**Vertical take-off fixed-wing survey drone**

**Who needs it and why**
- Our survey crews map quarries, river works and power lines where there is no runway. They need the range of an aeroplane from a small clearing.
- We build and repair our own aircraft, so damaged sections must be replaceable one at a time.

**Targets**
- Payload: 1.5 kg at most.
- Flight time: 2 hours, including 3 minutes of hover, with cruise at 15 to 16 m/s.
- Mean battery draw over that flight: 390 W.
- Take-off and landing in a clear patch 5 m across.
- Take-off mass: 20 kg at most.
- Landing shock: 3 g.
- Rotor speed: 3,000 rpm at most, for noise near houses.

**Must fit**
- Our chargers: 43.2 V nominal.
- Our survey camera, looking down in cruise. Its body is 100 × 74 × 42 mm, with a lens 66 mm across and 44 mm long and four M3 holes on 70 × 50 mm. It weighs 405 g and needs 12 V, 7 W and Ethernet.
- A van bay 2.1 m long and 1.4 m wide, with the aircraft taken apart. Wings and other large sections come off without tools.

**Use**
- Outdoors, in strong sun and showers.
- The battery is changed in the field.
- A person beside the aircraft can remove all motor power with every cover shut.

**Volume and cost**
- 20 a year.
- A middle-priced product: cost matters, but after safe flight and repair.

**Who makes it**
- A light fabrication shop working in sheet, wood and plastics.
- It has no laminating room and cannot mould fibre composites.
- A small crew does the assembly, so tooling must pay back over tens of aircraft.

# The design

**What the flight and the landing ask for**

1. **Size for more than the mass budget.** I budget 14 kg at take-off. The chosen pieces add up to an estimated 17.6 kg with full payload, so lift is sized for that: 17.6 × 9.81 / 4 = 43 N per rotor. The landing case is 125 N on each of four feet, which is 3 g at 17 kg. At 17.6 kg it becomes 130 N, and the stresses below rise by 4%.

2. **Energy.** Three minutes of hover at about 1.55 kW take 78 Wh. Cruise at about 360 W for 1.95 h takes 702 Wh. A 12-cell, 864 Wh, 3.6 kg pack covers the 780 Wh with a tenth left. The cruise figure assumes a lift-to-drag ratio of 12 and 67% drive efficiency, plus 14 W for camera, radio and flight controller: 173 / 12 × 16 / 0.67 + 14 = 358 W.

**Getting from hover to cruise**

3. **The whole aircraft tips over.** It stands nose up and pitches into cruise, so the same four fixed rotors do both jobs.
   - Separate lifting rotors lose. Four for lift and one for cruise make five drives, and the four lifting ones, 4 × 0.524 = 2.1 kg, are only dead weight and drag in cruise.
   - Tilting rotors lose too. Each would need a pivot carrying 85 N of thrust, an actuator and flexing motor leads.

4. **Rotors in a cross.** Two sit on the wings, 940 mm from the middle, and two on fins, 1,110 mm above and below. The wing pair turns against the fin pair. Elevons in the slipstream give yaw in hover.

5. **Large, slow propellers.** The 914 mm propeller needs an ideal 224 W at 43 N. A 600 mm one would need 914 / 600 = 1.5 times as much. The tips lean 10 mm forward and pass about 40 mm ahead of the swept leading edge.

6. **Direct drive.** At an estimated 20.9 N of thrust per N m, hover needs 2.1 N m. The 90 rpm/V motor gives 2.6 N m rated and 4.1 N m peak, or 85 N. Over four rotors that is about twice the weight.
   - Thrust runs through two 15 × 28 × 7 mm ball bearings with centres 16 mm apart.
   - The 3 mm aluminium mount sees 21 N per arm over 32 mm, at most about 31 MPa beside the motor screw.
   - The controllers are to be set to hold speed to 3,000 rpm, since an unloaded motor could reach 90 × 50.4 = 4,500 rpm.
   - Full thrust on all rotors would draw about 100 A, above the arming plug's 90 A peak. The flight controller is therefore to hold the total to 80 A. Hover takes 36 A, so this still lifts (80 / 36)^(2/3) = 1.7 times the weight.

**A tailless wing without laminates**

7. **Reflexed section.** The wing's tail rises 1 in 20 and trims the aircraft without a tailplane. The panels have about 1.5 m² of plan area, so the lift coefficient at 16 m/s is 173 / (157 × 1.5) = 0.73. The outer panels droop 18 degrees.

8. **Tubes, grid cores and thin skins.** Bought carbon tubes carry bending. Skins are 0.45 mm formed ASA, bonded to rigid foam cut to 2 mm walls about 25 mm apart.
   - Solid foam loses: 0.052 m³ in the wings at 150 kg/m³ is 7.8 kg.
   - Skins on ribs alone lose: some ribs stand over 270 mm apart, and sag grows with the fourth power of the span.

9. **Elevons.** At 16 m/s and 25 degrees, an assumed hinge coefficient of 0.3 gives 157 Pa × 0.078 m² × 0.109 m × 0.3 = 0.4 N m. The servo and linkage give 1 N m rated and 2.3 N m peak. A 4 mm rod in three brackets carries each elevon.

**Standing on four feet**

10. **Struts at the wings and fin tips.** The feet stand 2.57 m apart one way and 2.22 m the other, so the tipping edge is about 0.84 m from the middle. Feet on the pod's tail would stand within the pod's width of about 0.28 m.

11. **Tubes sized by landing.**

| Tube | Moment at 125 N | Stress |
|---|---|---|
| Lower fin spar, 30 × 27 mm, at its sleeve | 125 × 0.977 = 122 N m | 134 MPa |
| Wing joiner, 36 × 33 mm, at the root | 125 × 1.117 = 140 N m | 104 MPa |
| Main spar, 30 × 28 mm, at the second rib | 125 × 0.853 = 107 N m | 167 MPa |

The last row gives the skins and cores no share.

**Coming apart for the van**

12. **Plug-in wings and fins.** The joiner enters each wing by 262 mm, with 0.2 mm play. A 10 mm pin 330 mm ahead of it stops twist and is free along the chord, so the two do not bind. A 5 mm ball-lock pin holds each limb. Bolts would need tools.

13. **Wires join as the limb slides on.** Each root connector has two 40 A contacts; hover takes 9 A. Its socket floats on its screws. Leads run beside the spars through 19 mm rib holes that pass their plugs, with loops left for soldering. Glue on a nacelle rib holds each wing's motor leads where they turn forward; without it 235 mm would hang free.

**The pod**

14. **Five plywood frames and a centre box.** The box holds the wing and fin sleeves. The battery rests against the main frame, because landing pushes it aft with 3.6 × 9.81 × 3 = 106 N. It leaves through the rear hatch. The camera hangs on four rubber dampers above a window.

15. **Two ways to stop.** A sunken belly switch tells the flight controller to hold the motors off. Pulling the arming plug, also in the belly, removes all power.

**Making 20 a year**
- Skins and pod shells: formed ASA over simple tools. The closed ends of the outer skins and elevons lean 8 degrees for release. Two elevon skin shapes serve all four places.
- Ribs, frames and trays: laser-cut birch plywood, varnished. Frames and trays slot together.
- Cores: foam routed from both sides, with cell corners of 6.2 mm radius for the cutter.
- Nacelles, fairings, hatches and brackets: sintered PA12, which needs no moulds. The wings' root fairings are split to fit the powder bed.
- Flat metal plates: laser-cut 6061 aluminium. Lock pins, bushes and clamp plates are turned.
- Power board: soldered, then coated with acrylic lacquer against damp, with its sockets masked.
- Bought: tubes, propellers, motors, controllers, servos, battery, radio and sensors.

**Assembly and service**
1. Slot frames, box and trays together; fit sleeves, electronics and leads; close the pod.
2. Bond ribs, cores and crank joiners on the spars in a cradle that sets the twist. Bond the skins at 45 °C, so that they stay taut up to about that heat. If tests show the charcoal undersides hotter in strong sun, they must be painted white.
3. Build the fins likewise. Add nacelles, fin pods, elevons and struts.
4. Cure root fairings and lock bushes with their wing or fin plugged in as the jig.
5. Fit motors, cowls, propellers and spinners, then battery and hatches, and the arming plug last.
6. In service, cowls open on four screws, and hinges, servos and root plugs unscrew from outside.

**Check against the brief**
- Payload 1.5 kg: to be tested. Elevons trim at an estimated 10 degrees at 15.5 m/s, but need 22 of their 25 degrees at 13 m/s.
- Two hours, 15 to 16 m/s and 390 W: to be tested. The sums give 390 W, with no slack, and leave out servos, small sensors and converter losses. Before release these must be added, and drag or mass cut to make room.
- 5 m patch: to be tested. The aircraft takes 4.0 × 3.1 m with blades turning, which leaves 0.5 m at each wingtip for drift in wind.
- 20 kg: to be weighed. The estimate is 17.6 kg, well over my 14 kg budget.
- 3 g landing: to be tested; the strength rests on hand sums with all four feet down together. On two opposite feet the stresses double, to 334 MPa in the main spar, so that case and the tubes' strength must be worked out first.
- 3,000 rpm: to be tested, once the controllers' limit is set.
- 43.2 V: met, with 12 cells in series at 3.6 V.
- Camera: it fits the deck's 110 × 82 mm opening and has its Ethernet and 12 V, at up to 1 A for its 7 W. Whether the window clips the corners of its view is to be tested.
- No tools: met, with ball-lock pins.
- Van: each section fits the floor, the largest being a wing of 1.85 × 1.22 m. Stacking them is to be tested.
- One section replaced at a time: to be tested. Each wing and fin comes off alone, but a new one needs its lock pin set to that aircraft's bush before its skins are closed.
- Sun and showers: missed until the glue is changed, and then still to be tested. Gaskets and drains are fitted and the power board is coated, but hard glue joins ASA to nylon. Before release those joints need a more yielding glue, tried under lasting load on hot and wet samples because a soft one may creep.
- Battery change: met; a coin opens the hatch, and the pack, 112 mm wide, passes an opening 126 mm wide at its narrow end.
- Power removal with covers shut: missed while the rotors turn, met once they stand still. While they turn, the way to the belly passes between discs about 0.54 m apart, so they must first be stopped by radio. Before release it needs a stop within reach from outside the discs that removes all motor power without the radio. A wingtip lies 0.6 m outside them, but a button there needs a wire through a root connector whose contacts are all taken, and a breaker at the battery that carries the full current.
- 20 a year: the processes suit it; labour is to be tested.
- Cost: not costed. Price and the tools' payback over tens of aircraft are still to be worked out.

Some leads run over 150 mm without a hold; holds for them must leave the slack that soldering and plugs need. The model still lacks the stop within reach from outside the discs, the more yielding glue and the holds for those leads.

design.py (build123d, millimetres) builds the pieces and their assembly, and ends with product, the parts list, where each made piece names the folder of its shop programs. Its other words: bodies: what moves as one, the first standing still; joins: how the copies of a body hold; joints: a tree, each at 0 in the pose drawn; loops: pins that close a linkage; order: each copy with the way it comes from, and how far; show: about six seconds of the product at work; stands: false if it is held, hung or bolted down; yearly: how many are made in a year; spec: the ratings, loads, sizes and flows of such a product; drives: what moves each axis; tools: tool points with their payload; balances: it walks, flies, swims or balances; harnesses: wires and cables with their ends, holds and runs, cut to length. Part 1 of 4:

FILE: design.py
"""Four-rotor tail-sitter flying wing, drawn in level flight.

x runs along the left wing, y aft and z up; z = 0 is the chord plane of the inner wings until FLIGHT lifts the whole aircraft off the floor.
"""
import functools
import math

from build123d import *


# ---------------------------------------------------------------- materials and fits
SKIN = 0.45
SHELL = 0.7
THIN_PLY, PLY, STRONG_PLY = 2, 3, 5
WALL = 1.1
GLUE = 0.14  # bond line under a skin
SEAM = 0.12  # half of the bond line between two skins
RIM_ROOM, NOSE_RELIEF = 0.5, 10  # where a fairing crosses the trimmed rims of two skins
SLIP = 0.1  # play of a rod or hub in its hole, on the diameter
TUBE_SLIP, TUBE_LEAD = 0.2, 0.5  # play of a ground tube in its sleeve, and the chamfer that leads it in
SEAT_PLAY = 0.2  # play of a bonded tube or tab, on the diameter
INSERT_D, INSERT_L = 4, 4  # brass heat-set insert M3
M3_CLEAR, M4_CLEAR, KEY_HOLE = 3.4, 4.5, 7  # the last passes the head of an M3 screw

# ---------------------------------------------------------------- wings and fins
HALF_SPAN, ROOT_X, KINK_X, CRANK_X, ANHEDRAL = 2000, 170, 550, 1350, 18
OUTER_SPAN = round((HALF_SPAN - CRANK_X) / math.cos(math.radians(ANHEDRAL)))
TRAILING_EDGE, CRANK_BAND, CRANK_FLANGE = 2.6, 4, 16
TIP_DRAFT = 8  # on the closed ends of formed skins
# A panel: its camber, and rows of station, leading edge, trailing edge, thickness
CAMBER, REFLEX_RUN = (0.015, 0.05), (0.3, 0.7)  # the hump, and the rise of the flat tail that trims the wing at any payload; the shares of chord that lead into it
INNER = (CAMBER, ((ROOT_X, -324, 325, 71), (KINK_X, -165, 330, 57), (CRANK_X, 170, 518, 42)))
OUTER = (CAMBER, ((0, 170, 518, 40), (OUTER_SPAN, 115, 360, 26)))
FIN = ((0, 0), ((0, 185, 370, 32), (1000, 135, 410, 39)))  # stations count from the rotor axis toward the pod
FIN_TIP, FIN_ROOTS = 20, (850, 975)  # upper and lower fin
SPAR_D, SPAR_WALL, SPAR_Y, SPAR_Z, SPAR_SWEEP, SPAR_L, SPAR_END = 30, 1, 280, 3.5, 17, 1230, 9
OUTER_SPAR_D, OUTER_SPAR_SWEEP, OUTER_SPAR_L, OUTER_SPAR_START = 16, -7, 668, 10
JOINER_D, JOINER_WALL, JOINER_Y, JOINER_Z, JOINER_L, SLEEVE_D = 36, 1.5, 100, -10, 864, 38
FIN_SPAR_D, FIN_SPAR_WALL, FIN_SPAR_Y, FIN_SLEEVE_D, FIN_SPAR_TOP, FIN_SPIGOT = 30, 1.5, 245, 32, -16, 190
RIB_X = {"A": ROOT_X + STRONG_PLY / 2, "C": 430, "D": 545, "F": 912, "G": 968, "I": 1246}
RIB_T = {"A": STRONG_PLY, "C": STRONG_PLY, "D": THIN_PLY, "F": PLY, "G": PLY, "I": THIN_PLY}
NACELLE_RIBS, RIB_TAB, TIP_RIB_X = "FG", 10, 668
LOOM_AHEAD, LOOM_D = 30, 19  # cable holes ahead of the spars; they pass an XT60 plug
DRAIN_X, DRAIN_D = 962, 4  # lets out the rain that comes in with the cooling air
TONGUE_Z = (-12, 14)  # nacelle ribs reach forward to the motor mount
CORE_WALL, CORE_PITCH, CORE_BAY, CORE_R = 2, 25, 220, 6.2  # a core's walls, the most between them and between cross walls, and its cells' corners
CORE_NOSE, CORE_TAIL = (1, 6), (2, 14)  # from and to how far in from the edges its solid lands back the skins' seams

# ---------------------------------------------------------------- elevons
HINGE_Y, HINGE_SWEEP, ELEVON_X, ELEVON_GAPS = 200, 16, (551, 1237), (3, 5)
ELEVON_THROW = 25
SHROUD, WEB_AHEAD, NOSE_GAP = 3, 20, 1.4
HINGE_AT, HINGE_ROD_D, HINGE_ROD, HINGE_W, HINGE_SLOT = (80, 345, 660), 4, (20, 680), 6.4, 7
TANG_H, TANG_L, TANG_SCREW, HINGE_SOCKET_H, HORN_T = 9, 15, 9, 24, 5
SERVO_U, SERVO_AHEAD, SERVO_Z, SERVO_ARM, SERVO_CASE = 52, 75, 12, 24, (33, 36, 15)
LINK_U, LINK_L, LINK_RISE, BALL_D, BALL_W = 12, 20, 4, 7, 9  # the ball links lie LINK_U outboard of the servo's face
BAY_MID, BAY, BAY_SCREWS, BAY_FLANGE, COVER_T = (-8, -9), (76, 68), (65, 57), 4.2, 1.5
SERVO_LUGS = ((-16, -32), (-16, 14))

# ---------------------------------------------------------------- rotors; z runs forward from the motor's propeller seat
NACELLE_X, ROTOR_Z, FIN_ARM, WING_SEAT_Y, FIN_SEAT_Y = 940, -25, 1110, -212, 62
BLADE_ANGLES = (0, 4, 13, -37)  # from upright: left, right, upper, lower
MOTOR_D, MOTOR_H, MOTOR_PCD, PROP_PCD, PROP_PILOT = 88, 32, 40, 23, 10  # outrunner 8112
VENT_PCD, VENT_D = 58, 20  # cooling holes through bell and backplate
MOUNT_T, MOUNT_ARM, MOUNT_PCD, BACKPLATE_T, HUB_T, CLAMP_T = 3, 19, 104, 1.5, 24, 3.5
PROP_D = 914  # 36 x 22 inches, the nearest size that is sold
BLADE_RAKE = 10  # the tips lean forward, away from the swept leading edge
# radius, chord, thickness, blade angle for a pitch of 559, share of aerofoil in the section
BLADE = ((0, 46, 32, 0, 0), (14, 46, 31, 0, 0), (40, 37, 21, 12, 0.1), (62, 34, 15, 26, 0.4), (95, 36, 10.5, 33, 0.9), (140, 42, 8, 32, 1), (200, 51, 7, 24, 1),
         (270, 55, 6, 18, 1), (345, 47, 5, 14.5, 1), (412, 33, 4, 12, 1), (444, 22, 3, 11.5, 1), (PROP_D / 2, 10, 2, 11, 1))
BLADE_SECTIONS = (0, 10, 25, 42, 62, 80, 105, 140, 180, 225, 280, 345, 400, 428, 446, PROP_D / 2)
SPINNER = ((-25.5, 56), (0, 55.3), (30, 52), (65, 44), (100, 30.5), (125, 16), (137, 5))  # z, radius; cooling air enters between its skirt and the wider lip behind it
BLADE_SLOT, SLOT_TOP, BACKPLATE_D, CLAMP_D, CLAMP_BOSS, CLAMP_H = 44, 31, 108, 34, 12, 16
PEG_D, PEG_PCD, PEG_PLAY, PEG_TIP, PEG_BOSS = 4, 99, 0.5, -2, (9, 8)  # the spinner's pegs in the backplate, and their bosses across and high
POST_D, POST_TOP, POST_STUD, POST_HOLE = 8, 131, 12, 9
POST_L = POST_TOP - BACKPLATE_T - HUB_T - CLAMP_H
LIP_Z = -28  # front edge of nacelles and fin pods
FIN_POD = ((0, 60), (60, 60), (130, 55), (200, 43), (270, 27), (330, 17), (378, 12.5))  # distance behind the lip, radius
NACELLE = ((0, 60, 60, 60), (30, 60.5, 61.5, 60.5), (80, 60, 63, 60), (140, 58, 65, 56), (190, 54, 66, 50), (240, 48, 67, 37), (285, 39, 65, 19), (312, 32, 61, 5), (332, 24, 52, -9))  # distance, half width, above and below the axis
NACELLE_COWL_L, FIN_COWL_L, NACELLE_SCREWS, FIN_POD_SCREWS = 150, 345, (22, 128), (22, 210)
FIN_DECK = FIN_TIP - 2  # from the fin pod's axis to its deck, which runs into the roof over the fin's tip
ESC, ESC_MID, ESC_EARS, ESC_WEB = (34, 16, 54), 51, 62, 2.6
COWL_VENT, COWL_VENTS, FIN_POD_VENT = (7, 28), (-24, -12, 0, 12, 24), 24  # air outlets and drains

# ---------------------------------------------------------------- landing struts and root joints
FOOT_Y, FOOT_T, STRUT_D, STRUT_X, STRUT_Z, STRUT_SOCKET = 865, 3, 20, 1285, 13, 60
SOCKET_Y, SOCKET_R = (388, 520), (16, 12)
BRACE_D, BRACE_WALL, BRACE_DROP, CRANK_SOCKET, TEE_D = (31, 23), 2.2, 1.8, 56, 27
FIN_STRUT_Y = FIN_SPAR_Y + FIN_SPAR_D / 2 + 3  # the fin's strut runs through its pod to the spar
ROOT_GAP = 2  # stays open as wings and fins bend, so that nothing pries on their locks
PLUG_Y, PIN_Y, ROOT_Z, PIN_Z, FIN_PLUG_Y, FIN_PIN_Y = -150, -230, 8, -4, 197, 300
PLUG_SCREWS, SOCKET_DEPTH, PLUG_REAR, PLUG_CUT = 33.3, 8.4, (27.5, 10.7, 4.7), (28.8, 11.4)  # D-sub shell A, IEC 60807: its rear shell and panel cut-out
PIN_D, PIN_L, BUSH_D, BUSH_Z, NUT_PLATE_T = 10, 20, 18, (-20, -ROOT_GAP), 3
PIN_PLAY, PIN_COLLAR, PIN_STUD = 0.08, (15, 1.5), 16
BUSH_SLOT, PIN_EYE, PIN_EYE_Z = 11.2, 6.5, -11.5  # bush and eye leave the pin free along the chord, where the spar alone sets the place
LOCK_D, LOCK_GRIP, LOCK_Z, LOCK_WELL = 5, 20, -12, 13  # ball-lock pin through bush and eye
FAIRING = (CAMBER, ((70, -440, 368, 165), (105, -385, 343, 118), (130, -352, 332, 93), (150, -335, 327, 79), (ROOT_X - ROOT_GAP, -324, 325, 71)))
FAIRING_SPLIT = 10  # in two lengths for the powder bed
FIN_FLARE = ((ROOT_GAP, 0, 0, 0), (35, -5, 3, 5), (70, -16, 10, 16), (135, -50, 30, 50))

# ---------------------------------------------------------------- pod; its own y runs aft from the nose along the seam
POD_L, NOSE_Y, NOSE_Z, POD_TILT = 1350, -815, -115, 7
POD_ROWS = ((100, 92, 89, 76), (350, 140, 156, 119), (675, 132, 183, 128), (1000, 101, 173, 120), (1250, 58, 122, 82))  # station, half width, above and below the seam
OVAL = ((1, 0), (0.97, 0.86), (0.72, 1.17), (-0.72, 1.17), (-0.97, 0.86), (-1, 0))  # Bezier poles of half a section
HATCHES = ((276, 627, 132, 154), (672, 954, 154, 140))  # from, to, width in front and behind
HATCH_R, HATCH_GAP, HATCH_T, GASKET_T, LEDGE, LATCH_BACK = 28, 0.8, 2, 2, 7, 32  # the gasket is tape 3 thick, squeezed by a third
DISH_BACK, DISH_R, DISH_DEPTH = 25, 13, 5  # finger dish behind each latch
FRAME_Y = (-585, -408, -192, 77, 340)
FRAME_RING, RAIL_W, TAB = 17, 8, 24
DECKS = ((-88, 84), (-60, 110), (-75, 64))  # top face and half width of payload deck, avionics tray and battery tray
DECK_TABS = (55, 55, 30)
BOX_X, BOX_Z = 45, (-45, 105)  # centre box
BATTERY, BATTERY_PAD, BATTERY_STOP, STRAP_Y, STRAP_W = (112, 220, 78), 4, 16, (-85, 25), 25
BOARD, BOARD_Y, BOARD_HOLES, STANDOFF = (140, 92, 1.6), -274, (130, 82), 10
PILOT_Y, PILOT, PILOT_PLATE, PILOT_DAMPERS, DAMPER_H = -366, (84, 44, 14), (116, 56, 2), (102, 42), 10
PILOT_PORTS = {"range": (-33, 12, 4), "power": (-17, 12, 6), "pwm": (1, 12, 8), "radio": (30, 12, 6), "safety": (-33, -12, 2), "airspeed": (-17, -12, 4), "camera": (1, -12, 3), "gnss": (20, -12, 6)}
RADIO_AT, RADIO, SAFETY_AT, SWITCH_WELL, SWITCH_TAGS = (88, -362), (32, 58, 13), (0, 440, -112), 20, (4.4, 16)
CAMERA_Y, CAMERA, LENS, CAMERA_SCREWS, PAYLOAD_PLATE, PAYLOAD_DAMPERS = -492, (100, 74, 42), (66, 44), (70, 50), (108, 114, 2), (92, 100)
WINDOW_S, WINDOW_D, WINDOW_Z = 313, 72, -103
RANGE_D, RANGE_Z, RANGE_ENDS, RANGE_S, RANGE_SEAL_S, RANGE_SEAT, RANGE_PILLAR = 22, 20, (POD_L - 40, POD_L - 5), POD_L - 26, POD_L - 16, 3, 12
RANGE_KEY = 6.4
ARMING_AT, ARMING_WELL, XT90, XT90_PINS = (0, 646, -122), 28, (21, 10), 11
ARMING_COLLAR = (XT90[0] + 4, XT90[1] + 4, 14)  # round the socket
ARMING_BRACE, ARMING_RIB = (16, 2), (3, 5)  # the cup's brace on the middle frame, wide and thick; its rib, thick and deep at the top
PITOT_D, PITOT_L, PITOT_S, PITOT_Z, STATIC_S, STATIC_D = 3, 56, 0, 4, 300, 1.5


def sin(angle):
    return math.sin(math.radians(angle))


def cos(angle):
    return math.cos(math.radians(angle))


def tan(angle):
    return math.tan(math.radians(angle))


def frame(origin, z, x):
    return Plane(origin, x_dir=x, z_dir=z).location


def opposite(at, flip="x"):
    """The same place on the right wing. flip: the piece's own axis along which it is symmetric, or mirrored."""
    p = Plane(at)
    origin, x, z = (Vector(-v.X, v.Y, v.Z) for v in (p.origin, p.x_dir, p.z_dir))
    return frame(origin, -z if flip == "z" else z, -x if flip == "x" else x)


def both(places, flip="x"):
    return [*places, *(opposite(at, flip) for at in places)]


def circle_of(pcd, count=4, start=45):
    return [Rot(0, 0, start + 360 * k / count) * Pos(pcd / 2, 0) for k in range(count)]


def corners(size):
    return [Pos(i * size[0] / 2, j * size[1] / 2) for i in (-1, 1) for j in (-1, 1)]


HERE, FLIP = Location(), Rot(180, 0, 0)
ALONG_X, ALONG_Y = Rot(0, 90, 0), Rot(-90, 0, 0)
CUT = Mode.SUBTRACT


def boss(d, z0, z1, *places, mode=Mode.ADD):
    """A cylinder from z0 to z1 at each place, in the part that is being built."""
    with Locations(*[at * Pos(0, 0, (z0 + z1) / 2) for at in places or [HERE]]):
        Cylinder(d / 2, z1 - z0, mode=mode)


def bore(d, z0, z1, *places):
    boss(d, z0, z1, *places, mode=CUT)


def block(x, y, z, *places, mode=Mode.ADD):
    """A box between the limits x, y and z at each place."""
    with Locations(*[at * Pos(sum(x) / 2, sum(y) / 2, sum(z) / 2) for at in places or [HERE]]):
        Box(x[1] - x[0], y[1] - y[0], z[1] - z[0], mode=mode)


def pocket(x, y, z, *places):
    block(x, y, z, *places, mode=CUT)


def about(size, middle=0):
    return middle - size / 2, middle + size / 2


def patch(x, y, radius=0, mode=Mode.ADD):
    """A rectangle between the limits x and y, in the sketch that is being drawn."""
    with Locations((sum(x) / 2, sum(y) / 2)):
        if radius:
            RectangleRounded(x[1] - x[0], y[1] - y[0], radius, mode=mode)
        else:
            Rectangle(x[1] - x[0], y[1] - y[0], mode=mode)


def mirrored(piece, plane=Plane.YZ):
    with BuildPart() as part:
        mirror(piece, about=plane)
    return part.part


# ================================================================ aerofoils
def station(panel, x):
    """Leading edge, trailing edge and thickness of a panel at x."""
    rows = panel[1]
    a, b = next(((a, b) for a, b in zip(rows, rows[1:]) if x <= b[0]), rows[-2:])
    return [p + (q - p) * (x - a[0]) / (b[0] - a[0]) for p, q in zip(a[1:], b[1:])]


def foil_point(panel, x, v, side, inset=0.0):
    """A point v squared of the chord behind the leading edge, inset below the surface: NACA four-digit thickness on a reflexed camber line."""
    lead, trail, thick = station(panel, x)
    chord, (hump, rise), (start, flat) = trail - lead, panel[0], REFLEX_RUN

    def surface(v):
        u = v * v
        half = 5 * thick * (0.2969 * v - 0.126 * u - 0.3516 * u**2 + 0.2843 * u**3 - 0.1036 * u**4) + (TRAILING_EDGE / 2 - SEAM) * u
        blend = min(max((u - start) / (flat - start), 0), 1)
        camber = chord * (hump * 9.48 * u / flat * max(1 - u / flat, 0) ** 3 - rise * (1 - u) * blend**2 * (3 - 2 * blend))
        return Vector(x, lead + (chord - 0.6 - 0.7 * inset) * u, camber + side * (half + SEAM))

    way = (surface(v + 1e-4) - surface(v - 1e-4)).normalized()
    return surface(v) + Vector(0, way.Z, -way.Y) * side * inset


def foil_at(panel, x, y):
    lead, trail, _ = station(panel, x)
    return math.sqrt((y - lead) / (trail - lead))


def skin_z(panel, x, y, side):
    return foil_point(panel, x, foil_at(panel, x, y), side).Z


def half_depth(x, y):
    return (skin_z(INNER, x, y, 1) - skin_z(INNER, x, y, -1)) / 2


def foil_edge(panel, x, side, inset=0.0, start=0.0, end=1.0, steps=28):
    point = lambda k: foil_point(panel, x, start + (end - start) * k / steps, side, inset)
    ways = [(point(k + 0.01) - point(k - 0.01)) * 50 for k in (0, steps)]
    return Edge.make_spline([point(k) for k in range(steps + 1)], ways, parameters=list(range(steps + 1)), scale=False)


def lines(*points):
    return [Edge.make_line(a, b) for a, b in zip(points, points[1:])]


def ring_wire(points, arcs=2):
    """A smooth closed outline through evenly spaced points."""
    n, step = len(points), len(points) // arcs
    at = lambda k: Vector(points[k % n])
    way = lambda k: ((at(k + 1) - at(k - 1)) * 8 - (at(k + 2) - at(k - 2))) / 12
    return Wire([Edge.make_spline([at(k + i) for i in range(step + 1)], [way(k), way(k + step)], parameters=list(range(step + 1)), scale=False) for k in range(0, n, step)])


def foil_wire(panel, x, inset=0.0, start=0.0, end=1.0):
    top, bottom = (foil_edge(panel, x, side, inset, start, end) for side in (1, -1))
    return Wire([top, *lines(top @ 1, bottom @ 1), bottom, *lines(bottom @ 0, top @ 0)])


def foil_body(panel, xs, inset=0.0, start=0.0, end=1.0, ruled=True):
    return Solid.make_loft([foil_wire(panel, x, inset, start, end) for x in xs], ruled)


def skin_wire(outer, inner, trail):
    """The section of one skin: its two faces, turned down to the seam at the trailing edge."""
    rim = lambda y: Vector((outer @ 0).X, y, (outer @ 0).Z)
    return Wire([outer, *lines(outer @ 1, rim(trail), rim(trail - 1.1 * SKIN), inner @ 1), inner, *lines(inner @ 0, outer @ 0)])


def skin_body(panel, xs, side):
    return Solid.make_loft([skin_wire(foil_edge(panel, x, side), foil_edge(panel, x, side, SKIN), station(panel, x)[1]) for x in xs], True)


def spar_y(x):
    return SPAR_Y + (x - CRANK_X) * tan(SPAR_SWEEP)


def outer_spar_y(x):
    return SPAR_Y + x * tan(OUTER_SPAR_SWEEP)


def hinge_y(x, ahead=0):
    return HINGE_Y + (x - KINK_X) * tan(HINGE_SWEEP) - ahead / cos(HINGE_SWEEP)


def hinge_point(x, ahead=0):
    """On the hinge line or ahead of it, in the plane of the wing's rising tail."""
    return Vector(x, hinge_y(x, ahead), CAMBER[1] * (hinge_y(x, ahead) - station(INNER, x)[1]))


# ================================================================ the pod's surface
def pod_radius(turn, column):
    """An ellipse over the pod's length, filled out so that it passes through POD_ROWS."""
    s = POD_L * (1 - math.cos(turn)) / 2
    fullness = lambda r: r[column] * POD_L / 2 / math.sqrt(r[0] * (POD_L - r[0]))
    return math.sin(turn) * sum(fullness(r) * math.prod((s - q[0]) / (r[0] - q[0]) for q in POD_ROWS if q is not r) for r in POD_ROWS)


def pod_size(s, inset=0.0):
    """Half width, height and depth at station s, inset below the surface."""
    turn = math.acos(1 - 2 * (s - inset) / (POD_L - 2 * inset))
    run, sizes = POD_L / 2 * math.sin(turn), []
    for column in (1, 2, 3):
        rise = (pod_radius(turn + 1e-4, column) - pod_radius(turn - 1e-4, column)) / 2e-4
        sizes.append(pod_radius(turn, column) - inset * (math.hypot(rise, run) - math.cos(turn) * rise) / run)
    return sizes


def pod_stations(inset, count=32):
    return [inset + (POD_L - 2 * inset) * (1 - math.cos(0.03 + (math.pi - 0.06) * k / count)) / 2 for k in range(count + 1)]


@functools.cache
def pod_body(inset=0.0, side=0):
    """The pod, or its upper (1) or lower (-1) half."""
    sections = []
    for s in pod_stations(inset):
        half, *heights = pod_size(s, inset)
        arcs = [Edge.make_bezier(*[(half * x, s, side * SEAM + way * heights[way < 0] * z) for x, z in OVAL]) for way in ((side,) if side else (1, -1))]
        sections.append(Wire(arcs + lines(arcs[0] @ 1, arcs[0] @ 0) if side else arcs))
    return Solid.make_loft(sections)


@functools.cache
def pod_layer(outside, inside, side=1):
    """What lies between two depths under the surface of one half."""
    a, b = (sorted(pod_body(inset, side).faces(), key=lambda f: side * f.center().Z) for inset in (outside, inside))
    return Solid(Shell([*a[1:], *b[1:], Face(a[0].outer_wire(), [b[0].outer_wire()])]))


def pod_point(y, v, side, inset):
    """x and z of the surface in the upright plane at y; v runs from the left seam to the right one."""
    across, up = (sum(math.comb(5, k) * v**k * (1 - v) ** (5 - k) * p[i] for k, p in enumerate(OVAL)) for i in (0, 1))
    high = 0
    for _ in range(4):
        s = (y - NOSE_Y + high * sin(POD_TILT)) / cos(POD_TILT)
        half, *heights = pod_size(s, inset)
        high = side * (SEAM + heights[side < 0] * up)
    return Vector(half * across, NOSE_Z + s * sin(POD_TILT) + high * cos(POD_TILT))


def pod_section(y, thick, inset):
    """The outline of an upright plate that just fits at y."""
    def point(v, side):
        way = (pod_point(y, v + 0.001, side, inset) - pod_point(y, v - 0.001, side, inset)).normalized()
        out = Vector(way.Y, -way.X) * side
        front, back = (pod_point(face, v, side, inset) for face in about(thick, y))
        return (front + back) / 2 - out * abs((front - back).dot(out)) / 2

    top, bottom = (Edge.make_spline([point(k / 16, side) for k in range(17)]) for side in (1, -1))
    return Face(Wire([top, *lines(top @ 1, bottom @ 1), bottom, *lines(bottom @ 0, top @ 0)]))


def seam_station(y):
    return (y - NOSE_Y) / cos(POD_TILT)


# ================================================================ frames of reference
POD = Location((0, NOSE_Y, NOSE_Z), (POD_TILT, 0, 0))
CRANK = Location((CRANK_X, 0, 0), (0, ANHEDRAL, 0))
SPAR = Location((CRANK_X, SPAR_Y, SPAR_Z), (0, 0, SPAR_SWEEP)) * ALONG_X
OUTER_SPAR = CRANK * Location((0, SPAR_Y, SPAR_Z), (0, 0, OUTER_SPAR_SWEEP)) * ALONG_X
JOINER = Pos(0, JOINER_Y, JOINER_Z) * ALONG_X
HINGE_PLAN, HINGE_WAY = Location((KINK_X, HINGE_Y, 0), (0, 0, HINGE_SWEEP)), hinge_point(CRANK_X) - hinge_point(KINK_X)
HINGE = frame(hinge_point(KINK_X), HINGE_WAY.cross(hinge_point(KINK_X) - hinge_point(KINK_X, WEB_AHEAD)), HINGE_WAY)
DRAIN = Pos(DRAIN_X, spar_y(DRAIN_X) + 11)
TANG = Location((0, -WEB_AHEAD - THIN_PLY / 2, 0), (0, 0, -HINGE_SWEEP))  # a hinge bracket slides into the wing along the line of flight
HINGE_SCREWS = [HINGE * Pos(u, 0) * TANG * Pos(0, -TANG_SCREW) for u in HINGE_AT]
FINS = [frame((0, 0, ROTOR_Z + way * FIN_ARM), (way, 0, 0), (0, 0, -way)) for way in (1, -1)]
# left, right, upper and lower rotor: z is the thrust and y points to the cowl
DRIVES = [*both([frame((NACELLE_X, WING_SEAT_Y, ROTOR_Z), (0, -1, 0), (-1, 0, 0))]), *(frame((0, FIN_SEAT_Y, ROTOR_Z + way * FIN_ARM), (0, -1, 0), (way, 0, 0)) for way in (1, -1))]
ROTORS = [at * Rot(0, 0, 90 - angle) for at, angle in zip(DRIVES, BLADE_ANGLES)]
# root joints: z points into the wing or fin, and the ball-lock pin comes from y
WING_PLUG, WING_PIN = (frame((ROOT_X, y, z), (1, 0, 0), (0, -1, 0)) for y, z in ((PLUG_Y, ROOT_Z), (PIN_Y, PIN_Z)))
FIN_PLUGS, FIN_PINS = ([frame((root, y, 0), (-1, 0, 0), (0, -1, 0)) for root in FIN_ROOTS] for y in (FIN_PLUG_Y, FIN_PIN_Y))
PLUG_HOLES, LOCK = [Pos(x, 0) for x in about(PLUG_SCREWS)], Pos(0, 0, LOCK_Z) * ALONG_Y
LOCK_SEAT = LOCK_GRIP - BUSH_D / 2 - 0.2


def servo_frame():
    """On the wing's underside below the servo's output: x along the hinge, y aft along the skin, z into the wing."""
    spots = [(HINGE * Pos(SERVO_U + BAY_MID[0], -SERVO_AHEAD + v)).position for v in about(40, BAY_MID[1])]
    front, back = ((HINGE.inverse() * Pos(p.X, p.Y, skin_z(INNER, p.X, p.Y, -1))).position.Z for p in spots)
    slope = (back - front) / 40
    return HINGE * Location((SERVO_U, -SERVO_AHEAD, (front + back) / 2 - slope * BAY_MID[1]), (math.degrees(math.atan(slope)), 0, 0))


def crown(s):
    """On top of the pod at station s, with z square to the surface."""
    slope = pod_size(s + 0.5)[1] - pod_size(s - 0.5)[1]
    return Location((0, s, SEAM + pod_size(s)[1]), (math.degrees(math.atan(slope)), 0, 0))


SERVO = servo_frame()
ARM_BALL, HORN_BALL = (SERVO * Location((LINK_U, 0, SERVO_Z - SERVO_ARM), (LINK_RISE, 0, 0)) * Pos(0, v) for v in (0, SERVO_AHEAD))
LATCHES = [crown(hatch[0] + LATCH_BACK) for hatch in HATCHES]
FLIGHT = Pos(0, 0, round(FIN_ARM - ROTOR_Z + PROP_D / 2 * cos(BLADE_ANGLES[3]) + BLADE[-1][1] / 2 * abs(sin(BLADE_ANGLES[3]))))


# ================================================================ wing and fin skins
def strut_outline(play):
    """The strut socket from above; its flanks run on past the trailing edge."""
    (front, back), (wide, slim) = SOCKET_Y, (r + play for r in SOCKET_R)
    with BuildSketch() as outline:
        with BuildLine():
            Polyline((STRUT_X + wide, front), (STRUT_X + slim, back), (STRUT_X - slim, back), (STRUT_X - wide, front))
            ThreePointArc((STRUT_X - wide, front), (STRUT_X, front - wide), (STRUT_X + wide, front))
        make_face()
    return outline.sketch


def wing_cutouts(side):
    """What the router takes out of an inner skin: elevon well, nacelle notch, and strut slot or servo bay."""
    x0, x1 = ELEVON_X[0] - ELEVON_GAPS[0], ELEVON_X[1] + ELEVON_GAPS[1]
    n0, n1 = about(66, NACELLE_X)
    with BuildSketch() as cutouts:
        Polygon((x0, hinge_y(x0, SHROUD)), (x1, hinge_y(x1, SHROUD)), *[(x, station(INNER, x)[1] + 12) for x in (x1, x0)], align=None)
        Polygon(*[(x, station(INNER, x)[0] + behind) for x, behind in ((n0, -10), (n1, -10), (n1, 34 + 14 * (side < 0)), (n0, 34 + 14 * (side < 0)))], align=None)
        fillet(cutouts.vertices(), 3.2)
        if side > 0:
            add(strut_outline(0.4))
        else:
            middle = (SERVO * Pos(*BAY_MID)).position
            with Locations((middle.X, middle.Y)):
                RectangleRounded(BAY[0] + 0.8, BAY[1] + 0.8, 5.4, rotation=HINGE_SWEEP)
    return cutouts.sketch


def skin_end(x, way, side, draft):
    """A plane that leans in over the skin, which lies toward way from x."""
    return Plane((x, 0, 0), z_dir=(way, 0, -side * tan(draft)))


@functools.cache
def make_inner_skin(side):
    with BuildPart() as skin:
        add(skin_body(INNER, (ROOT_X, KINK_X, CRANK_X - CRANK_BAND), side))
        extrude(wing_cutouts(side), 60, both=True, mode=CUT)
        if side < 0:
            bore(KEY_HOLE, -30, 0, *HINGE_SCREWS)
            bore(DRAIN_D, -30, 0, DRAIN)
    return skin.part


@functools.cache
def make_outer_skin(side):
    tip = skin_end(OUTER_SPAN, -1, side, TIP_DRAFT)
    with BuildPart() as skin:
        add(foil_body(OUTER, (OUTER_SPAN - 12, OUTER_SPAN + 2), SKIN / 2))
        split(bisect_by=Plane((0, 0, side * SEAM), z_dir=(0, 0, side)))
        split(bisect_by=tip.offset(SKIN), keep=Keep.BOTTOM)  # the wall that closes the tip
        add(skin_body(OUTER, (CRANK_BAND, OUTER_SPAN + 5), side))
        split(bisect_by=tip)
    return skin.part


def make_fin_skin(fin, side):
    with BuildPart() as skin:
        add(skin_body(FIN, (FIN_TIP, FIN_ROOTS[fin]), side))
    return skin.part


# ================================================================ ribs, all
def rib_outline(panel, x):
    """A rib's face, with the sketch's x aft and y up."""
    face = Plane.YZ.offset(x).to_local_coords(Face(foil_wire(panel, x, SKIN + GLUE, 0.08, 0.95)))
    return face if face.normal_at().Z > 0 else -face


def lighten(panel, x, spans):
    """Rows of round holes, each as large as the depth of the rib allows."""
    for y, stop in spans:
        while True:
            top, bottom = (min(side * skin_z(panel, x, min(y + k, stop), side) for k in (6, 30)) for side in (1, -1))
            d = min(int(top + bottom - 13), int(stop - y))
            if d < 10:
                break
            with Locations((y + d / 2, round((top - bottom) / 2))):
                Circle(d / 2, mode=CUT)
            y += d + 7


def spar_hole(y, d, sweep, thick):
    """The square-cut hole that a swept tube passes."""
    with Locations((y, SPAR_Z)):
        SlotOverall((d + SEAT_PLAY) / cos(sweep) + thick * abs(tan(sweep)), d + SEAT_PLAY, mode=CUT)


def plug_cutout(y=0, z=0, mode=Mode.ADD):
    """Takes a D-sub's rear shell, and runs out into the holes of its screws."""
    patch(about(PLUG_CUT[0], y), about(PLUG_CUT[1], z), 1, mode)
    with Locations((y, z)):
        SlotCenterToCenter(PLUG_SCREWS, M3_CLEAR, mode=mode)


def root_holes(plug, pin):
    plug_cutout(*plug, CUT)
    with Locations(pin):
        Circle(3.3, mode=CUT)  # the pin is set to its bush, and bonded, before the skins are closed


def web_y(x, z):
    """Where the front of the rear web, which leans with the wing's tail, lies."""
    web = Plane(HINGE * Pos(0, -WEB_AHEAD - THIN_PLY) * ALONG_Y)
    return web.origin.Y - ((x - web.origin.X) * web.z_dir.X + (z - web.origin.Z) * web.z_dir.Z) / web.z_dir.Y


def make_wing_rib(k):
    x, thick = RIB_X[k], RIB_T[k]
    lead, trail, _ = station(INNER, x)
    ahead_of_elevon = ELEVON_X[0] < x < ELEVON_X[1]
    tail = web_y(x, 0) if ahead_of_elevon else trail - 70
    with BuildPart() as rib:
        with BuildSketch(Plane.YZ):
            add(rib_outline(INNER, x + thick / 2))
            if ahead_of_elevon:
                Polygon(*[(web_y(x - thick / 2, z) - 0.05, z) for z in (40, -40)], (trail, -40), (trail, 40), align=None, mode=CUT)
                patch((tail - 5, tail + THIN_PLY), about(RIB_TAB, hinge_point(x, WEB_AHEAD).Z))  # its slot in the rear web sets and clocks the rib
            if k in NACELLE_RIBS:
                patch((WING_SEAT_Y - LIP_Z + 16, lead + 60), TONGUE_Z, 3)
            spar_hole(spar_y(x), SPAR_D, SPAR_SWEEP, thick)
            if k == "A":
                root_holes((PLUG_Y, ROOT_Z), (PIN_Y, PIN_Z))
                lighten(INNER, x, [(lead + 22, PIN_Y - 18), (PIN_Y + 18, PLUG_Y - 30)])
            elif x < NACELLE_X:
                with Locations((spar_y(x) - LOOM_AHEAD, SPAR_Z)):
                    Circle(LOOM_D / 2, mode=CUT)
            if k not in "A" + NACELLE_RIBS:
                lighten(INNER, x, [(lead + 22, spar_y(x) - LOOM_AHEAD - 16)])
            if x < JOINER_L / 2:
                with Locations((JOINER_Y, JOINER_Z)):
                    Circle((SLEEVE_D + SEAT_PLAY) / 2, mode=CUT)
                lighten(INNER, x, [(JOINER_Y + 34, tail)])
            else:
                lighten(INNER, x, [(spar_y(x) + 26, tail - 8)])
        extrude(amount=thick / 2, both=True)
    return rib.part


def make_outer_rib():
    lead, trail, _ = station(OUTER, TIP_RIB_X)
    y = outer_spar_y(TIP_RIB_X)
    with BuildPart() as rib:
        with BuildSketch(Plane.YZ):
            add(rib_outline(OUTER, TIP_RIB_X))
            spar_hole(y, OUTER_SPAR_D, OUTER_SPAR_SWEEP, THIN_PLY)
            lighten(OUTER, TIP_RIB_X, [(lead + 20, y - 17), (y + 17, trail - 60)])
        extrude(amount=THIN_PLY / 2, both=True)
    return rib.part


def make_fin_root_rib(fin):
    with BuildPart() as rib:
        with BuildSketch(Plane.YZ):
            add(rib_outline(FIN, FIN_ROOTS[fin] - STRONG_PLY / 2))
            with Locations((FIN_SPAR_Y, 0)):
                Circle((FIN_SPAR_D + SEAT_PLAY) / 2, mode=CUT)
            root_holes((FIN_PLUG_Y, 0), (FIN_PIN_Y, 0))
        extrude(amount=STRONG_PLY / 2, both=True)
    return rib.part


def make_nut_plate():
    """Bonded behind a root rib, so that the plug can be changed from outside."""
    with BuildPart() as plate:
        with BuildSketch():
            RectangleRounded(42, 18, 4)
            RectangleRounded(PLUG_REAR[0] + 0.3, PLUG_CUT[1], 1, mode=CUT)  # the rear shell ends within the rib, and only the contacts pass here
            screw_holes(PLUG_HOLES, 3)  # M3
        extrude(amount=NUT_PLATE_T)
    return plate.part


def make_joiner_stop():
    with BuildPart() as stop:
        boss(SLEEVE_D + 4, 0, THIN_PLY)
        bore(8, 0, THIN_PLY)  # lets the air out as the joiner slides in
    return stop.part


def make_rear_web():
    """Closes the wing's torsion box ahead of the elevon; drawn about the hinge line."""
    along = lambda x, ahead: (x - KINK_X - ahead * sin(HINGE_SWEEP)) / cos(HINGE_SWEEP)
    ends = along(RIB_X["D"] + THIN_PLY / 2 + 0.3, WEB_AHEAD), along(RIB_X["I"] - THIN_PLY / 2 - 0.3, WEB_AHEAD + THIN_PLY)
    us = [ends[0] + (ends[1] - ends[0]) * k / 4 for k in range(5)]
    edge = [(u, half_depth(*tuple((HINGE * Pos(u, -WEB_AHEAD)).position)[:2]) - SKIN - GLUE) for u in us]
    with BuildPart() as web:
        with BuildSketch(Plane.XZ.offset(WEB_AHEAD)):
            Polygon(*[(u, -z) for u, z in edge], *edge[::-1], align=None)
            for u in HINGE_AT:
                patch(about(HINGE_W + 1.6, u), about(TANG_H + 0.6), mode=CUT)
            for k in NACELLE_RIBS:
                patch(about(PLY + 1, along(RIB_X[k], WEB_AHEAD + THIN_PLY / 2)), about(RIB_TAB + 0.3), mode=CUT)
        extrude(amount=THIN_PLY)
    return web.part


@functools.cache
def make_crank_joiner():
    """Carries both spars and the ends of all four skins at the crank"""
    with BuildPart() as joiner:
        band = CRANK_BAND - GLUE
        add(Solid.make_loft([foil_wire(INNER, CRANK_X - band), CRANK * foil_wire(OUTER, band)], True))
        flange, hollow = (SKIN + GLUE, 0.08, 0.95), (SKIN + GLUE + 1.2, 0.12, 0.93)
        add(foil_body(INNER, (CRANK_X - CRANK_FLANGE, CRANK_X - band), *flange))
        add(CRANK * foil_body(OUTER, (band, CRANK_FLANGE), *flange))
        add(Solid.make_loft([*(foil_wire(INNER, CRANK_X - x, *hollow) for x in (CRANK_FLANGE + 1, band + 2)), CRANK * foil_wire(OUTER, band - 2, *hollow)], True), mode=CUT)
        add(CRANK * foil_body(OUTER, (band, CRANK_FLANGE + 1), *hollow), mode=CUT)
        boss(SPAR_D + 4, -CRANK_SOCKET, 6, SPAR)
        boss(OUTER_SPAR_D + 9, 0, 70, OUTER_SPAR)
        bore(SPAR_D + SEAT_PLAY, -CRANK_SOCKET - 4, -SPAR_END, SPAR)
        bore(OUTER_SPAR_D + SEAT_PLAY, OUTER_SPAR_START, 75, OUTER_SPAR)
    return joiner.part


@functools.cache
def make_strut_socket():
    """The fairing of a wing's landing strut, on a rib and a tubular brace that take the landing load to the spar."""
    (front, back), (wide, slim) = SOCKET_Y, SOCKET_R
    axis, brace = Pos(STRUT_X, 0, STRUT_Z) * ALONG_Y, Location((STRUT_X, spar_y(STRUT_X), 0), (-BRACE_DROP, 0, 0)) * ALONG_Y
    collar = (STRUT_X - CRANK_X) / cos(SPAR_SWEEP)
    with BuildPart() as socket:
        with BuildSketch(Plane((STRUT_X, 0, STRUT_Z), x_dir=(0, 0, -1), z_dir=(1, 0, 0))):
            with BuildLine():
                Polyline((0, front - wide), (0, back), (slim, back), (wide, front))
                RadiusArc((wide, front), (0, front - wide), wide)
            make_face()
        revolve(axis=Axis((STRUT_X, 0, STRUT_Z), (0, 1, 0)))
        with BuildSketch(Plane.XY.offset(0.3)):
            add(strut_outline(-0.3))
            patch(about(40, STRUT_X), (front + 14, station(INNER, STRUT_X)[1] - 3), mode=Mode.INTERSECT)
        extrude(amount=STRUT_Z - 0.3)
        add(foil_body(INNER, about(2.4, STRUT_X), SKIN + GLUE, foil_at(INNER, STRUT_X, spar_y(STRUT_X) + 8), 0.95))
        boss(SPAR_D + 4, collar - 18, collar + 18, SPAR)
        for wall, mode in ((0, Mode.ADD), (BRACE_WALL, CUT)):
            add(brace * Solid.make_cone(*(d / 2 - wall for d in BRACE_D), front + 20 - 2 * wall - spar_y(STRUT_X)), mode=mode)
        bore(SPAR_D + 5, -CRANK_SOCKET - 1, 0, SPAR)
        bore(SPAR_D + SEAT_PLAY, collar - 20, collar + 20, SPAR)
        bore(STRUT_D + SEAT_PLAY, back - STRUT_SOCKET, back, axis)
        bore(STRUT_D - 3, front, back, axis)
    return socket.part


# ================================================================ elevons, drawn about the hinge line
def elevon_size(u):
    """Nose radius and chord, square to the hinge."""
    p = (HINGE_PLAN * Pos(u, 0)).position
    (x0, _, y0, _), (x1, _, y1, _) = INNER[1][1:]
    slope = (y1 - y0) / (x1 - x0)
    r0, r1 = (half_depth(x, hinge_y(x)) - NOSE_GAP for x in ELEVON_X)
    return r0 + (r1 - r0) * (p.X - ELEVON_X[0]) / (ELEVON_X[1] - ELEVON_X[0]), (y0 + slope * (p.X - x0) - p.Y) / (cos(HINGE_SWEEP) + slope * sin(HINGE_SWEEP))


def elevon_wire(u, inset):
    """Half a section: a round nose and a straight run to the trailing edge."""
    r, chord = (size - inset for size in elevon_size(u))
    arc = Edge.make_three_point_arc(*[(u, -r * cos(a), r * sin(a)) for a in (0, 48, 96)])
    return Wire([arc, *lines(arc @ 1, (u, chord - 0.5, TRAILING_EDGE / 2 - inset), (u, chord, 0), arc @ 0)])


def elevon_body(inset):
    body = Solid.make_loft([elevon_wire(u, inset) for u in (-20, 780)], True)
    for x, way in zip(ELEVON_X, (1, -1)):  # the ends lean in for draft
        body = body.split(Plane(HINGE_PLAN.inverse() * frame((x + way * inset, 0, 0), (way, 0, -tan(TIP_DRAFT)), (0, 1, 0))))
    return body


@functools.cache
def make_elevon_skin():
    with BuildPart() as skin:
        add(elevon_body(0))
        split(bisect_by=Plane.XY.offset(SEAM))
        add(elevon_body(SKIN), mode=CUT)
        extrude(hinge_slots(), 30, mode=CUT)
    return skin.part


def hinge_slots():
    with BuildSketch() as slots:
        for u in HINGE_AT:
            patch(about(HINGE_SLOT + 0.4, u), (-28, -4), 3.2)
    return slots.sketch


def make_elevon_rib(k):
    """One lies on each side of a hinge bracket"""
    r, chord = elevon_size(HINGE_AT[k])
    r, length = r - SKIN - GLUE, round(0.75 * chord)
    tail = r + (TRAILING_EDGE / 2 - SKIN - GLUE - r) * length / chord
    with BuildPart() as rib:
        with BuildSketch(Plane.YZ):
            with BuildLine():
                Polyline((0, -r), (length, -tail), (length, tail), (0, r))
                ThreePointArc((0, r), (-r, 0), (0, -r))
            make_face()
            Circle((HINGE_ROD_D + SLIP) / 2, mode=CUT)
        extrude(amount=THIN_PLY / 2, both=True)
    return rib.part


def make_hinge_bracket():
    with BuildPart() as bracket:
        block(about(HINGE_W), (-WEB_AHEAD, 0), about(TANG_H))
        block(about(HINGE_W), (-TANG_L, 2.1), about(TANG_H), TANG)
        chamfer(bracket.faces().sort_by(Axis.Y)[0].edges(), 1)
        boss(TANG_H, *about(HINGE_W), ALONG_X)
        block(about(24), (-WEB_AHEAD, -WEB_AHEAD + 2), about(18))
        bore(HINGE_ROD_D + 0.25, -5, 5, ALONG_X)
        bore(M3_CLEAR, *about(TANG_H), TANG * Pos(0, -TANG_SCREW))
    return bracket.part


def make_hinge_socket():
    """Bonded ahead of the rear web. A screw from below clamps the bracket's tang to its roof"""
    screw, face, top = TANG * Pos(0, -TANG_SCREW), -WEB_AHEAD - THIN_PLY, HINGE_SOCKET_H / 2
    with BuildPart() as socket:
        block(about(HINGE_W + 4), (-TANG_L - 1, 3), about(TANG_H + 5), TANG)
        boss(9, -top, top, screw)
        block(about(22), (face - 1.5, face), about(20))
        pocket(about(30), (face, 0), about(30))
        pocket(about(HINGE_W + 0.6), (-TANG_L - 1, 3), (-TANG_H / 2 - 0.4, TANG_H / 2), TANG)
        bore(6.4, -top, 0, screw)
        bore(INSERT_D, 0, top, screw)
    return socket.part


@functools.cache
def make_elevon_horn():
    """Bonded under the elevon, over the ribs of its first hinge"""
    ball = (HINGE.inverse() * HORN_BALL).position
    r, chord = elevon_size(HINGE_AT[0] - 8)
    under = Location((0, r * sin(6), -r * cos(6) - 0.1), (math.degrees(math.atan((r - TRAILING_EDGE / 2) / (chord - 2))), 0, 0))
    face = ball.X + BALL_W / 2
    with BuildPart() as horn:
        block((face - 10, HINGE_AT[0] + 8), (9, 45), (-1.5, 0), under)
        root = [tuple((under * Pos(0, v, -1)).position)[1:] for v in (42, 11)]
        with BuildSketch(Plane.YZ.offset(face)):
            Polygon((ball.Y - 2, ball.Z + 3), (ball.Y + 1, ball.Z - 4), *root, align=None)
            with Locations((ball.Y, ball.Z)):
                Circle(4.5)
                Circle(1.6, mode=CUT)
        extrude(amount=HORN_T)
    return horn.part


@functools.cache
def make_servo_frame():
    """Bonded round the bay in the lower skin and to the rear web; the servo hangs from its bridge"""
    middle = Pos(*BAY_MID)
    screws = [middle * at for at in corners(BAY_SCREWS)]
    lugs = [Pos(*at) for at in SERVO_LUGS]
    top, web, to_hinge = SERVO_Z + SERVO_CASE[2] / 2 + 0.5, -WEB_AHEAD - THIN_PLY - 0.1, SERVO.inverse() * HINGE
    with BuildPart() as mount:
        with BuildSketch():
            patch(about(BAY[0] + 14, BAY_MID[0]), about(BAY[1] + 14, BAY_MID[1]), 9)
        extrude(amount=BAY_FLANGE)
        with BuildSketch():
            patch(about(BAY[0] + 0.8, BAY_MID[0]), about(BAY[1] + 0.8, BAY_MID[1]), 5.4)
        extrude(amount=COVER_T, mode=CUT)
        with BuildSketch():
            patch(about(BAY[0] - 10, BAY_MID[0]), about(BAY[1] - 10, BAY_MID[1]), 9)
        extrude(amount=BAY_FLANGE, mode=CUT)
        for y in about(BAY[1] - 7, BAY_MID[1]):
            block((-28, -4), about(2, y), (2, top + 2))
        block((-28, -4), (BAY_MID[1] - BAY[1] / 2 + 2.5, SERVO_AHEAD), (top, top + 2))
        for x in ((-28, -25), (-7, -4)):
            block(x, (BAY_MID[1] + BAY[1] / 2 - 3.5, SERVO_AHEAD), (2.5, top + 2))
        block(about(23, SERVO_U - 16), (web - 4, web), (-20, -1), to_hinge)
        pocket((0, 100), (web, 10), about(80), to_hinge)
        add(SERVO.inverse() * foil_body(INNER, (KINK_X, KINK_X + 150), SKIN + GLUE, 0.08, 0.95), mode=Mode.INTERSECT)
        boss(8, SERVO_Z + 1, top + 1, *lugs)
        boss(8, COVER_T, 8, *screws)
        bore(INSERT_D, 0, 30, *screws, *lugs)
    return mount.part


def make_servo_cover():
    with BuildPart() as cover:
        with BuildSketch():
            patch(about(BAY[0], BAY_MID[0]), about(BAY[1], BAY_MID[1]), 5)
            patch((1.5, 10.5), about(29), 2, CUT)  # the arm swings through here
            with Locations(*[Pos(*BAY_MID) * at for at in corners(BAY_SCREWS)]):
                Circle(M3_CLEAR / 2, mode=CUT)
        extrude(amount=COVER_T / 2, both=True)
    return cover.part


# ================================================================ foam cores, all
# Rigid PET foam of 150 kg/m3, routed to a grid of thin walls. Each core carries the skins every 25 mm, backs their seams, spaces the ribs and is bonded along the spar
# A core's plan: the body whose top and underside it has, its outline, its cells, and the reliefs in its underside with their roofs
def rounded(*points):
    face = Face(Wire.make_polygon(points))
    return face.fillet_2d(CORE_R, face.vertices())


def beside(line, aft):
    return lambda x: line(x) + aft


def strip(span, front, back):
    """The corners of what lies between two spanwise lines."""
    return [*((x, front(x)) for x in span), *((x, back(x)) for x in span[::-1])]


def run_out(span, by=2 * CORE_R):
    return span[0] - by, span[1] + by


def channel(span, line, wide, roof):
    return rounded(*strip(run_out(span), *(beside(line, side) for side in about(wide)))), roof


def flanks(line, wide):
    """The two walls that hold a tube between them."""
    return [beside(line, side) for side in about(wide + CORE_WALL - SEAT_PLAY)]


def rims(panel):
    """The lines of a panel's leading and trailing edge."""
    return (lambda x: station(panel, x)[0]), (lambda x: station(panel, x)[1])


def core_cells(span, fences):
    """Cells between walls that fan out evenly from each fence to the next; they are open at both ends of the span, where the walls widen into feet."""
    count, cells = math.ceil((span[1] - span[0]) / CORE_BAY), []
    first, last = run_out(span, CORE_R - CORE_WALL)
    stops = [first, *(span[0] + (span[1] - span[0]) * (k + 0.5) / count for k in range(count)), last]
    straight = lambda line, x: line(span[0]) + (line(span[1]) - line(span[0])) * (x - span[0]) / (span[1] - span[0])
    for ends in zip(stops, stops[1:]):
        xs = run_out(ends, -CORE_WALL / 2)
        for front, back in zip(fences, fences[1:]):
            width = lambda x: straight(back, x) - straight(front, x)
            n = min(math.ceil(max(map(width, xs)) / CORE_PITCH), int(min(map(width, xs)) / (2 * CORE_R + CORE_WALL + 1.5)))
            wall = lambda k: lambda x: straight(front, x) + width(x) * k / n
            cells += [rounded(*strip(xs, beside(wall(k), CORE_WALL / 2), beside(wall(k + 1), -CORE_WALL / 2))) for k in range(n)]
    return cells


def panel_plan(panel, span, front, back, fences, reliefs=()):
    """front, back: the core's cut edges; where one is None it runs on to the panel's edge."""
    lead, trail = rims(panel)
    nose = (front, beside(front, CORE_WALL / 2)) if front else [beside(lead, aft) for aft in CORE_NOSE]
    tail = (back, beside(back, -CORE_WALL / 2)) if back else [beside(trail, -ahead) for ahead in CORE_TAIL]
    return foil_body(panel, run_out(span, 0.5), SKIN + GLUE, 0.015), strip(span, nose[0], tail[0]), core_cells(span, [nose[1], *fences, tail[1]]), reliefs


def core_span(rib):
    """From a rib to the next, or to the crank joiner."""
    faces = [RIB_X[k] - RIB_T[k] / 2 for k in RIB_X if k > rib] + [CRANK_X - CRANK_FLANGE]
    return RIB_X[rib] + RIB_T[rib] / 2 + GLUE, faces[0] - GLUE

WING_CORES = {"root": "A", "tail": "A", "kink": "C", "servo": "D", "nacelle": "F", "middle": "G", "crank": "I"}  # each lies outboard of this rib


def wing_core_plan(name):
    span, spar_w = core_span(WING_CORES[name]), (SPAR_D + SEAT_PLAY) / cos(SPAR_SWEEP)
    root, kink = (run_out(core_span(rib))[0] for rib in "AD")
    sleeve, loom, ahead_of_web = (lambda x: JOINER_Y), beside(spar_y, -LOOM_AHEAD), (lambda x: hinge_y(x, WEB_AHEAD + THIN_PLY + TANG_L + 4))
    ahead_of_sleeve, behind_sleeve = (beside(sleeve, side) for side in about(SLEEVE_D + SEAT_PLAY))
    fences = [beside(loom, -LOOM_D / 2 - CORE_WALL), *flanks(spar_y, spar_w)]
    ducts = [channel(span, beside(loom, 2), 17, SPAR_Z + 7), channel(span, spar_y, spar_w, SPAR_Z + (SPAR_D + SEAT_PLAY) / 2)]
    plug = rounded((root, PLUG_Y - 23), (root + 66, PLUG_Y - 23), (root + 66, loom(root + 66) + 5), (root, loom(root) + 5)), ROOT_Z + 10  # also holds the loom's service loop
    nut = channel((span[0], span[0] + 2), lambda x: PIN_Y, 22, PIN_Z + 10)
    stop = channel((span[0], span[0] - 9), sleeve, SLEEVE_D + 14, 22)
    servo = rounded((kink, loom(kink) - 3), (kink + 62, loom(kink + 62) - 3), *(tuple((SERVO * Pos(*at)).position)[:2] for at in ((-41, -52), (39, -52), (39, 60))), (kink, hinge_y(kink))), -4
    return panel_plan(INNER, span, *{
        "root": (None, ahead_of_sleeve, fences, [*ducts, plug, nut]),
        "tail": (behind_sleeve, None, []),
        "kink": (None, None, fences, [*ducts, stop]),
        "servo": (None, ahead_of_web, fences, [*ducts, servo]),
        "nacelle": (beside(spar_y, spar_w / 2), ahead_of_web, []),
        "middle": (None, ahead_of_web, fences[1:], ducts[1:]),
        "crank": (None, beside(spar_y, -spar_w / 2 - 3), [])}[name])


def outer_core_plan():
    span, wide = (CRANK_FLANGE + GLUE, TIP_RIB_X - THIN_PLY / 2 - GLUE), (OUTER_SPAR_D + SEAT_PLAY) / cos(OUTER_SPAR_SWEEP)
    return panel_plan(OUTER, span, None, None, flanks(outer_spar_y, wide),
                      [channel(span, outer_spar_y, wide, SPAR_Z + (OUTER_SPAR_D + SEAT_PLAY) / 2), channel((span[0], 66), outer_spar_y, OUTER_SPAR_D + 11, SPAR_Z + OUTER_SPAR_D / 2 + 5)])


def fin_core_plan(fin, nose):
    span, spar = (FIN_TIP + 0.4, FIN_ROOTS[fin] - STRONG_PLY - GLUE), lambda x: FIN_SPAR_Y
    ahead, behind = (beside(spar, side) for side in about(FIN_SPAR_D + SEAT_PLAY))
    if nose:
        return panel_plan(FIN, span, None, ahead, [], [channel(span, beside(spar, 6 - LOOM_AHEAD), 13, 6), channel((span[1] - 65, span[1]), lambda x: FIN_PLUG_Y + 3, 52, 10)])
    return panel_plan(FIN, span, behind, None, [], [channel((span[1] - 2, span[1]), lambda x: FIN_PIN_Y, 22, 10)])


def elevon_core_plan(k):
    """Between the ribs of two hinges."""
    span = run_out(HINGE_AT[k:k + 2], -HINGE_SLOT / 2 - THIN_PLY - GLUE)
    half = Solid.make_loft([elevon_wire(u, SKIN + GLUE) for u in run_out(span, 0.5)], True)
    nose, trail = (lambda u: -elevon_size(u)[0]), (lambda u: elevon_size(u)[1])
    return (half.fuse(half.mirror(Plane.XY)), strip(span, beside(nose, CORE_NOSE[0]), beside(trail, -CORE_TAIL[0])),
            core_cells(span, [beside(nose, 2.5), lambda u: 11, beside(trail, -CORE_TAIL[1])]), [channel(span, lambda u: 3, 13, (HINGE_ROD_D + SEAT_PLAY) / 2)])


def make_core(body, outline, cells, reliefs):
    with BuildPart() as core:
        with BuildSketch(Plane.XY.offset(-60)):
            Polygon(*outline, align=None)
            add(cells, mode=CUT)
        extrude(amount=120)
        for face, roof in reliefs:
            extrude(Pos(0, 0, roof) * face, 120, dir=(0, 0, -1), mode=CUT)
        add(body, mode=Mode.INTERSECT)
    return core.part


@functools.cache
def make_wing_core(name):
    return make_core(*wing_core_plan(name))


@functools.cache
def make_outer_core():
    return make_core(*outer_core_plan())


def make_fin_core(fin, nose):
    return make_core(*fin_core_plan(fin, nose))


def make_elevon_core(k):
    return make_core(*elevon_core_plan(k))


# ================================================================ root fairings and their locks
def root_fittings(plug, pin):
    """The well of the root socket, the seat of the lock bush and the way of the ball-lock pin"""
    screws, rear = [plug * at for at in PLUG_HOLES], -SOCKET_DEPTH - PLUG_REAR[2] - 0.3
    block(about(45), about(18), (rear - 2, -ROOT_GAP - 1), plug)
    boss(7.5, rear - 8, rear, *screws)
    boss(BUSH_D + 5, BUSH_Z[0] - 3, -ROOT_GAP - 1, pin)
    pocket(about(41), about(15), (-SOCKET_DEPTH, 0), plug)
    with BuildSketch(Plane(plug).offset(rear)) as cutout:
        plug_cutout()
    extrude(cutout.sketch, SOCKET_DEPTH, mode=CUT)
    pocket(about(24), about(10), (-25, 0), plug)
    bore(2.3, -25, 0, *screws)
    bore(BUSH_D + SEAT_PLAY, BUSH_Z[0], 0, pin)
    bore(PIN_D + 2, -PIN_L - 1.5, 0, pin)
    bore(LOCK_D + 1.5, LOCK_SEAT - LOCK_GRIP - 9, LOCK_SEAT, pin * LOCK)
    bore(LOCK_WELL, LOCK_SEAT, 60, pin * LOCK)


def lock_walls(pin):
    """Keeps rain that follows the ball-lock pin out of a fairing's hollow."""
    bore(LOCK_WELL + 3, 0, 60, pin * LOCK)
    bore(LOCK_D + 4.5, LOCK_SEAT - LOCK_GRIP - 10.5, 0, pin * LOCK)


@functools.cache
def wing_fairing():
    xs = [row[0] for row in FAIRING[1]]
    spar_end = Pos(0, spar_y(ROOT_X - 5), SPAR_Z) * ALONG_X
    with BuildPart() as room:
        add(foil_body(FAIRING, xs, 1.3, 0, 0.985, ruled=False))
        split(bisect_by=Plane.YZ.offset(xs[-1] - 1.6), keep=Keep.BOTTOM)
        pocket((0, ROOT_X), about(2.6, FAIRING_SPLIT), about(300))
        lock_walls(WING_PIN)
    with BuildPart() as fairing:
        add(foil_body(FAIRING, xs, ruled=False))
        add(POD * pod_body(-GLUE), mode=CUT)
        extrude(POD * seam_outline(-RIM_ROOM), 2, both=True, mode=CUT)
        add(room.part, mode=CUT)
        root_fittings(WING_PLUG, WING_PIN)
        boss(SPAR_D + 8, ROOT_X - 12.5, xs[-1] - 1, spar_end)  # a blind well for the end of the main spar
        bore(SPAR_D + 5, ROOT_X - 11, ROOT_X, spar_end)
        boss(SLEEVE_D + 4, xs[-1] - 12, xs[-1] - 1, JOINER)
        bore(SLEEVE_D + SEAT_PLAY, 130, ROOT_X, JOINER)
    return fairing.part


@functools.cache
def make_wing_fairing(front):
    with BuildPart() as fairing:
        add(wing_fairing())
        split(bisect_by=Plane((0, FAIRING_SPLIT + (-0.05 if front else 0.05), 0), z_dir=(0, -1 if front else 1, 0)))
    return fairing.part


def make_fin_fairing(fin):
    root = FIN_ROOTS[fin]
    flare = (FIN[0], tuple((root + row[0], *(a + b for a, b in zip(station(FIN, root), row[1:]))) for row in FIN_FLARE))
    xs = [row[0] for row in flare[1]]
    sleeve = Pos(0, FIN_SPAR_Y, 0) * ALONG_X
    with BuildPart() as room:
        add(foil_body(flare, xs, 1.3, 0, 0.975, ruled=False))
        split(bisect_by=Plane.YZ.offset(xs[0] + 2))
        lock_walls(FIN_PINS[fin])
    with BuildPart() as fairing:
        add(foil_body(flare, xs, ruled=False))
        add(FINS[fin].inverse() * POD * pod_body(-GLUE), mode=CUT)
        add(room.part, mode=CUT)
        root_fittings(FIN_PLUGS[fin], FIN_PINS[fin])
        boss(FIN_SLEEVE_D + 4, xs[0] + 1, root + 22, sleeve)
        bore(FIN_SLEEVE_D + SEAT_PLAY, root, root + 24, sleeve)
    return fairing.part


def turned(*profile):
    """Revolves points of radius and height about z, in the part that is being built."""
    revolve(Face(Wire.make_polygon([(r, 0, z) for r, z in profile])), Axis.Z)


def make_lock_pin():
    r, (collar, thick) = (PIN_D - PIN_PLAY) / 2, PIN_COLLAR
    with BuildPart() as pin:
        turned((0, -PIN_L), (r - 1, -PIN_L), (r, -PIN_L + 2), (r, -thick), (collar / 2, -thick), (collar / 2, 0), (3, 0), (3, PIN_STUD - 0.8), (2.2, PIN_STUD), (0, PIN_STUD))  # M6 stud
        bore(PIN_EYE, -PIN_D, PIN_D, Pos(0, 0, PIN_EYE_Z) * ALONG_Y)
    return pin.part


def make_lock_bush():
    with BuildPart() as bush:
        boss(BUSH_D, *BUSH_Z)
        chamfer(bush.edges().sort_by(Axis.Z)[-1], 0.5)
        with BuildSketch():
            SlotOverall(BUSH_SLOT, PIN_D)
        extrude(amount=BUSH_Z[0], mode=CUT)
        bore(LOCK_D + SLIP, -BUSH_D, BUSH_D, LOCK)
    return bush.part
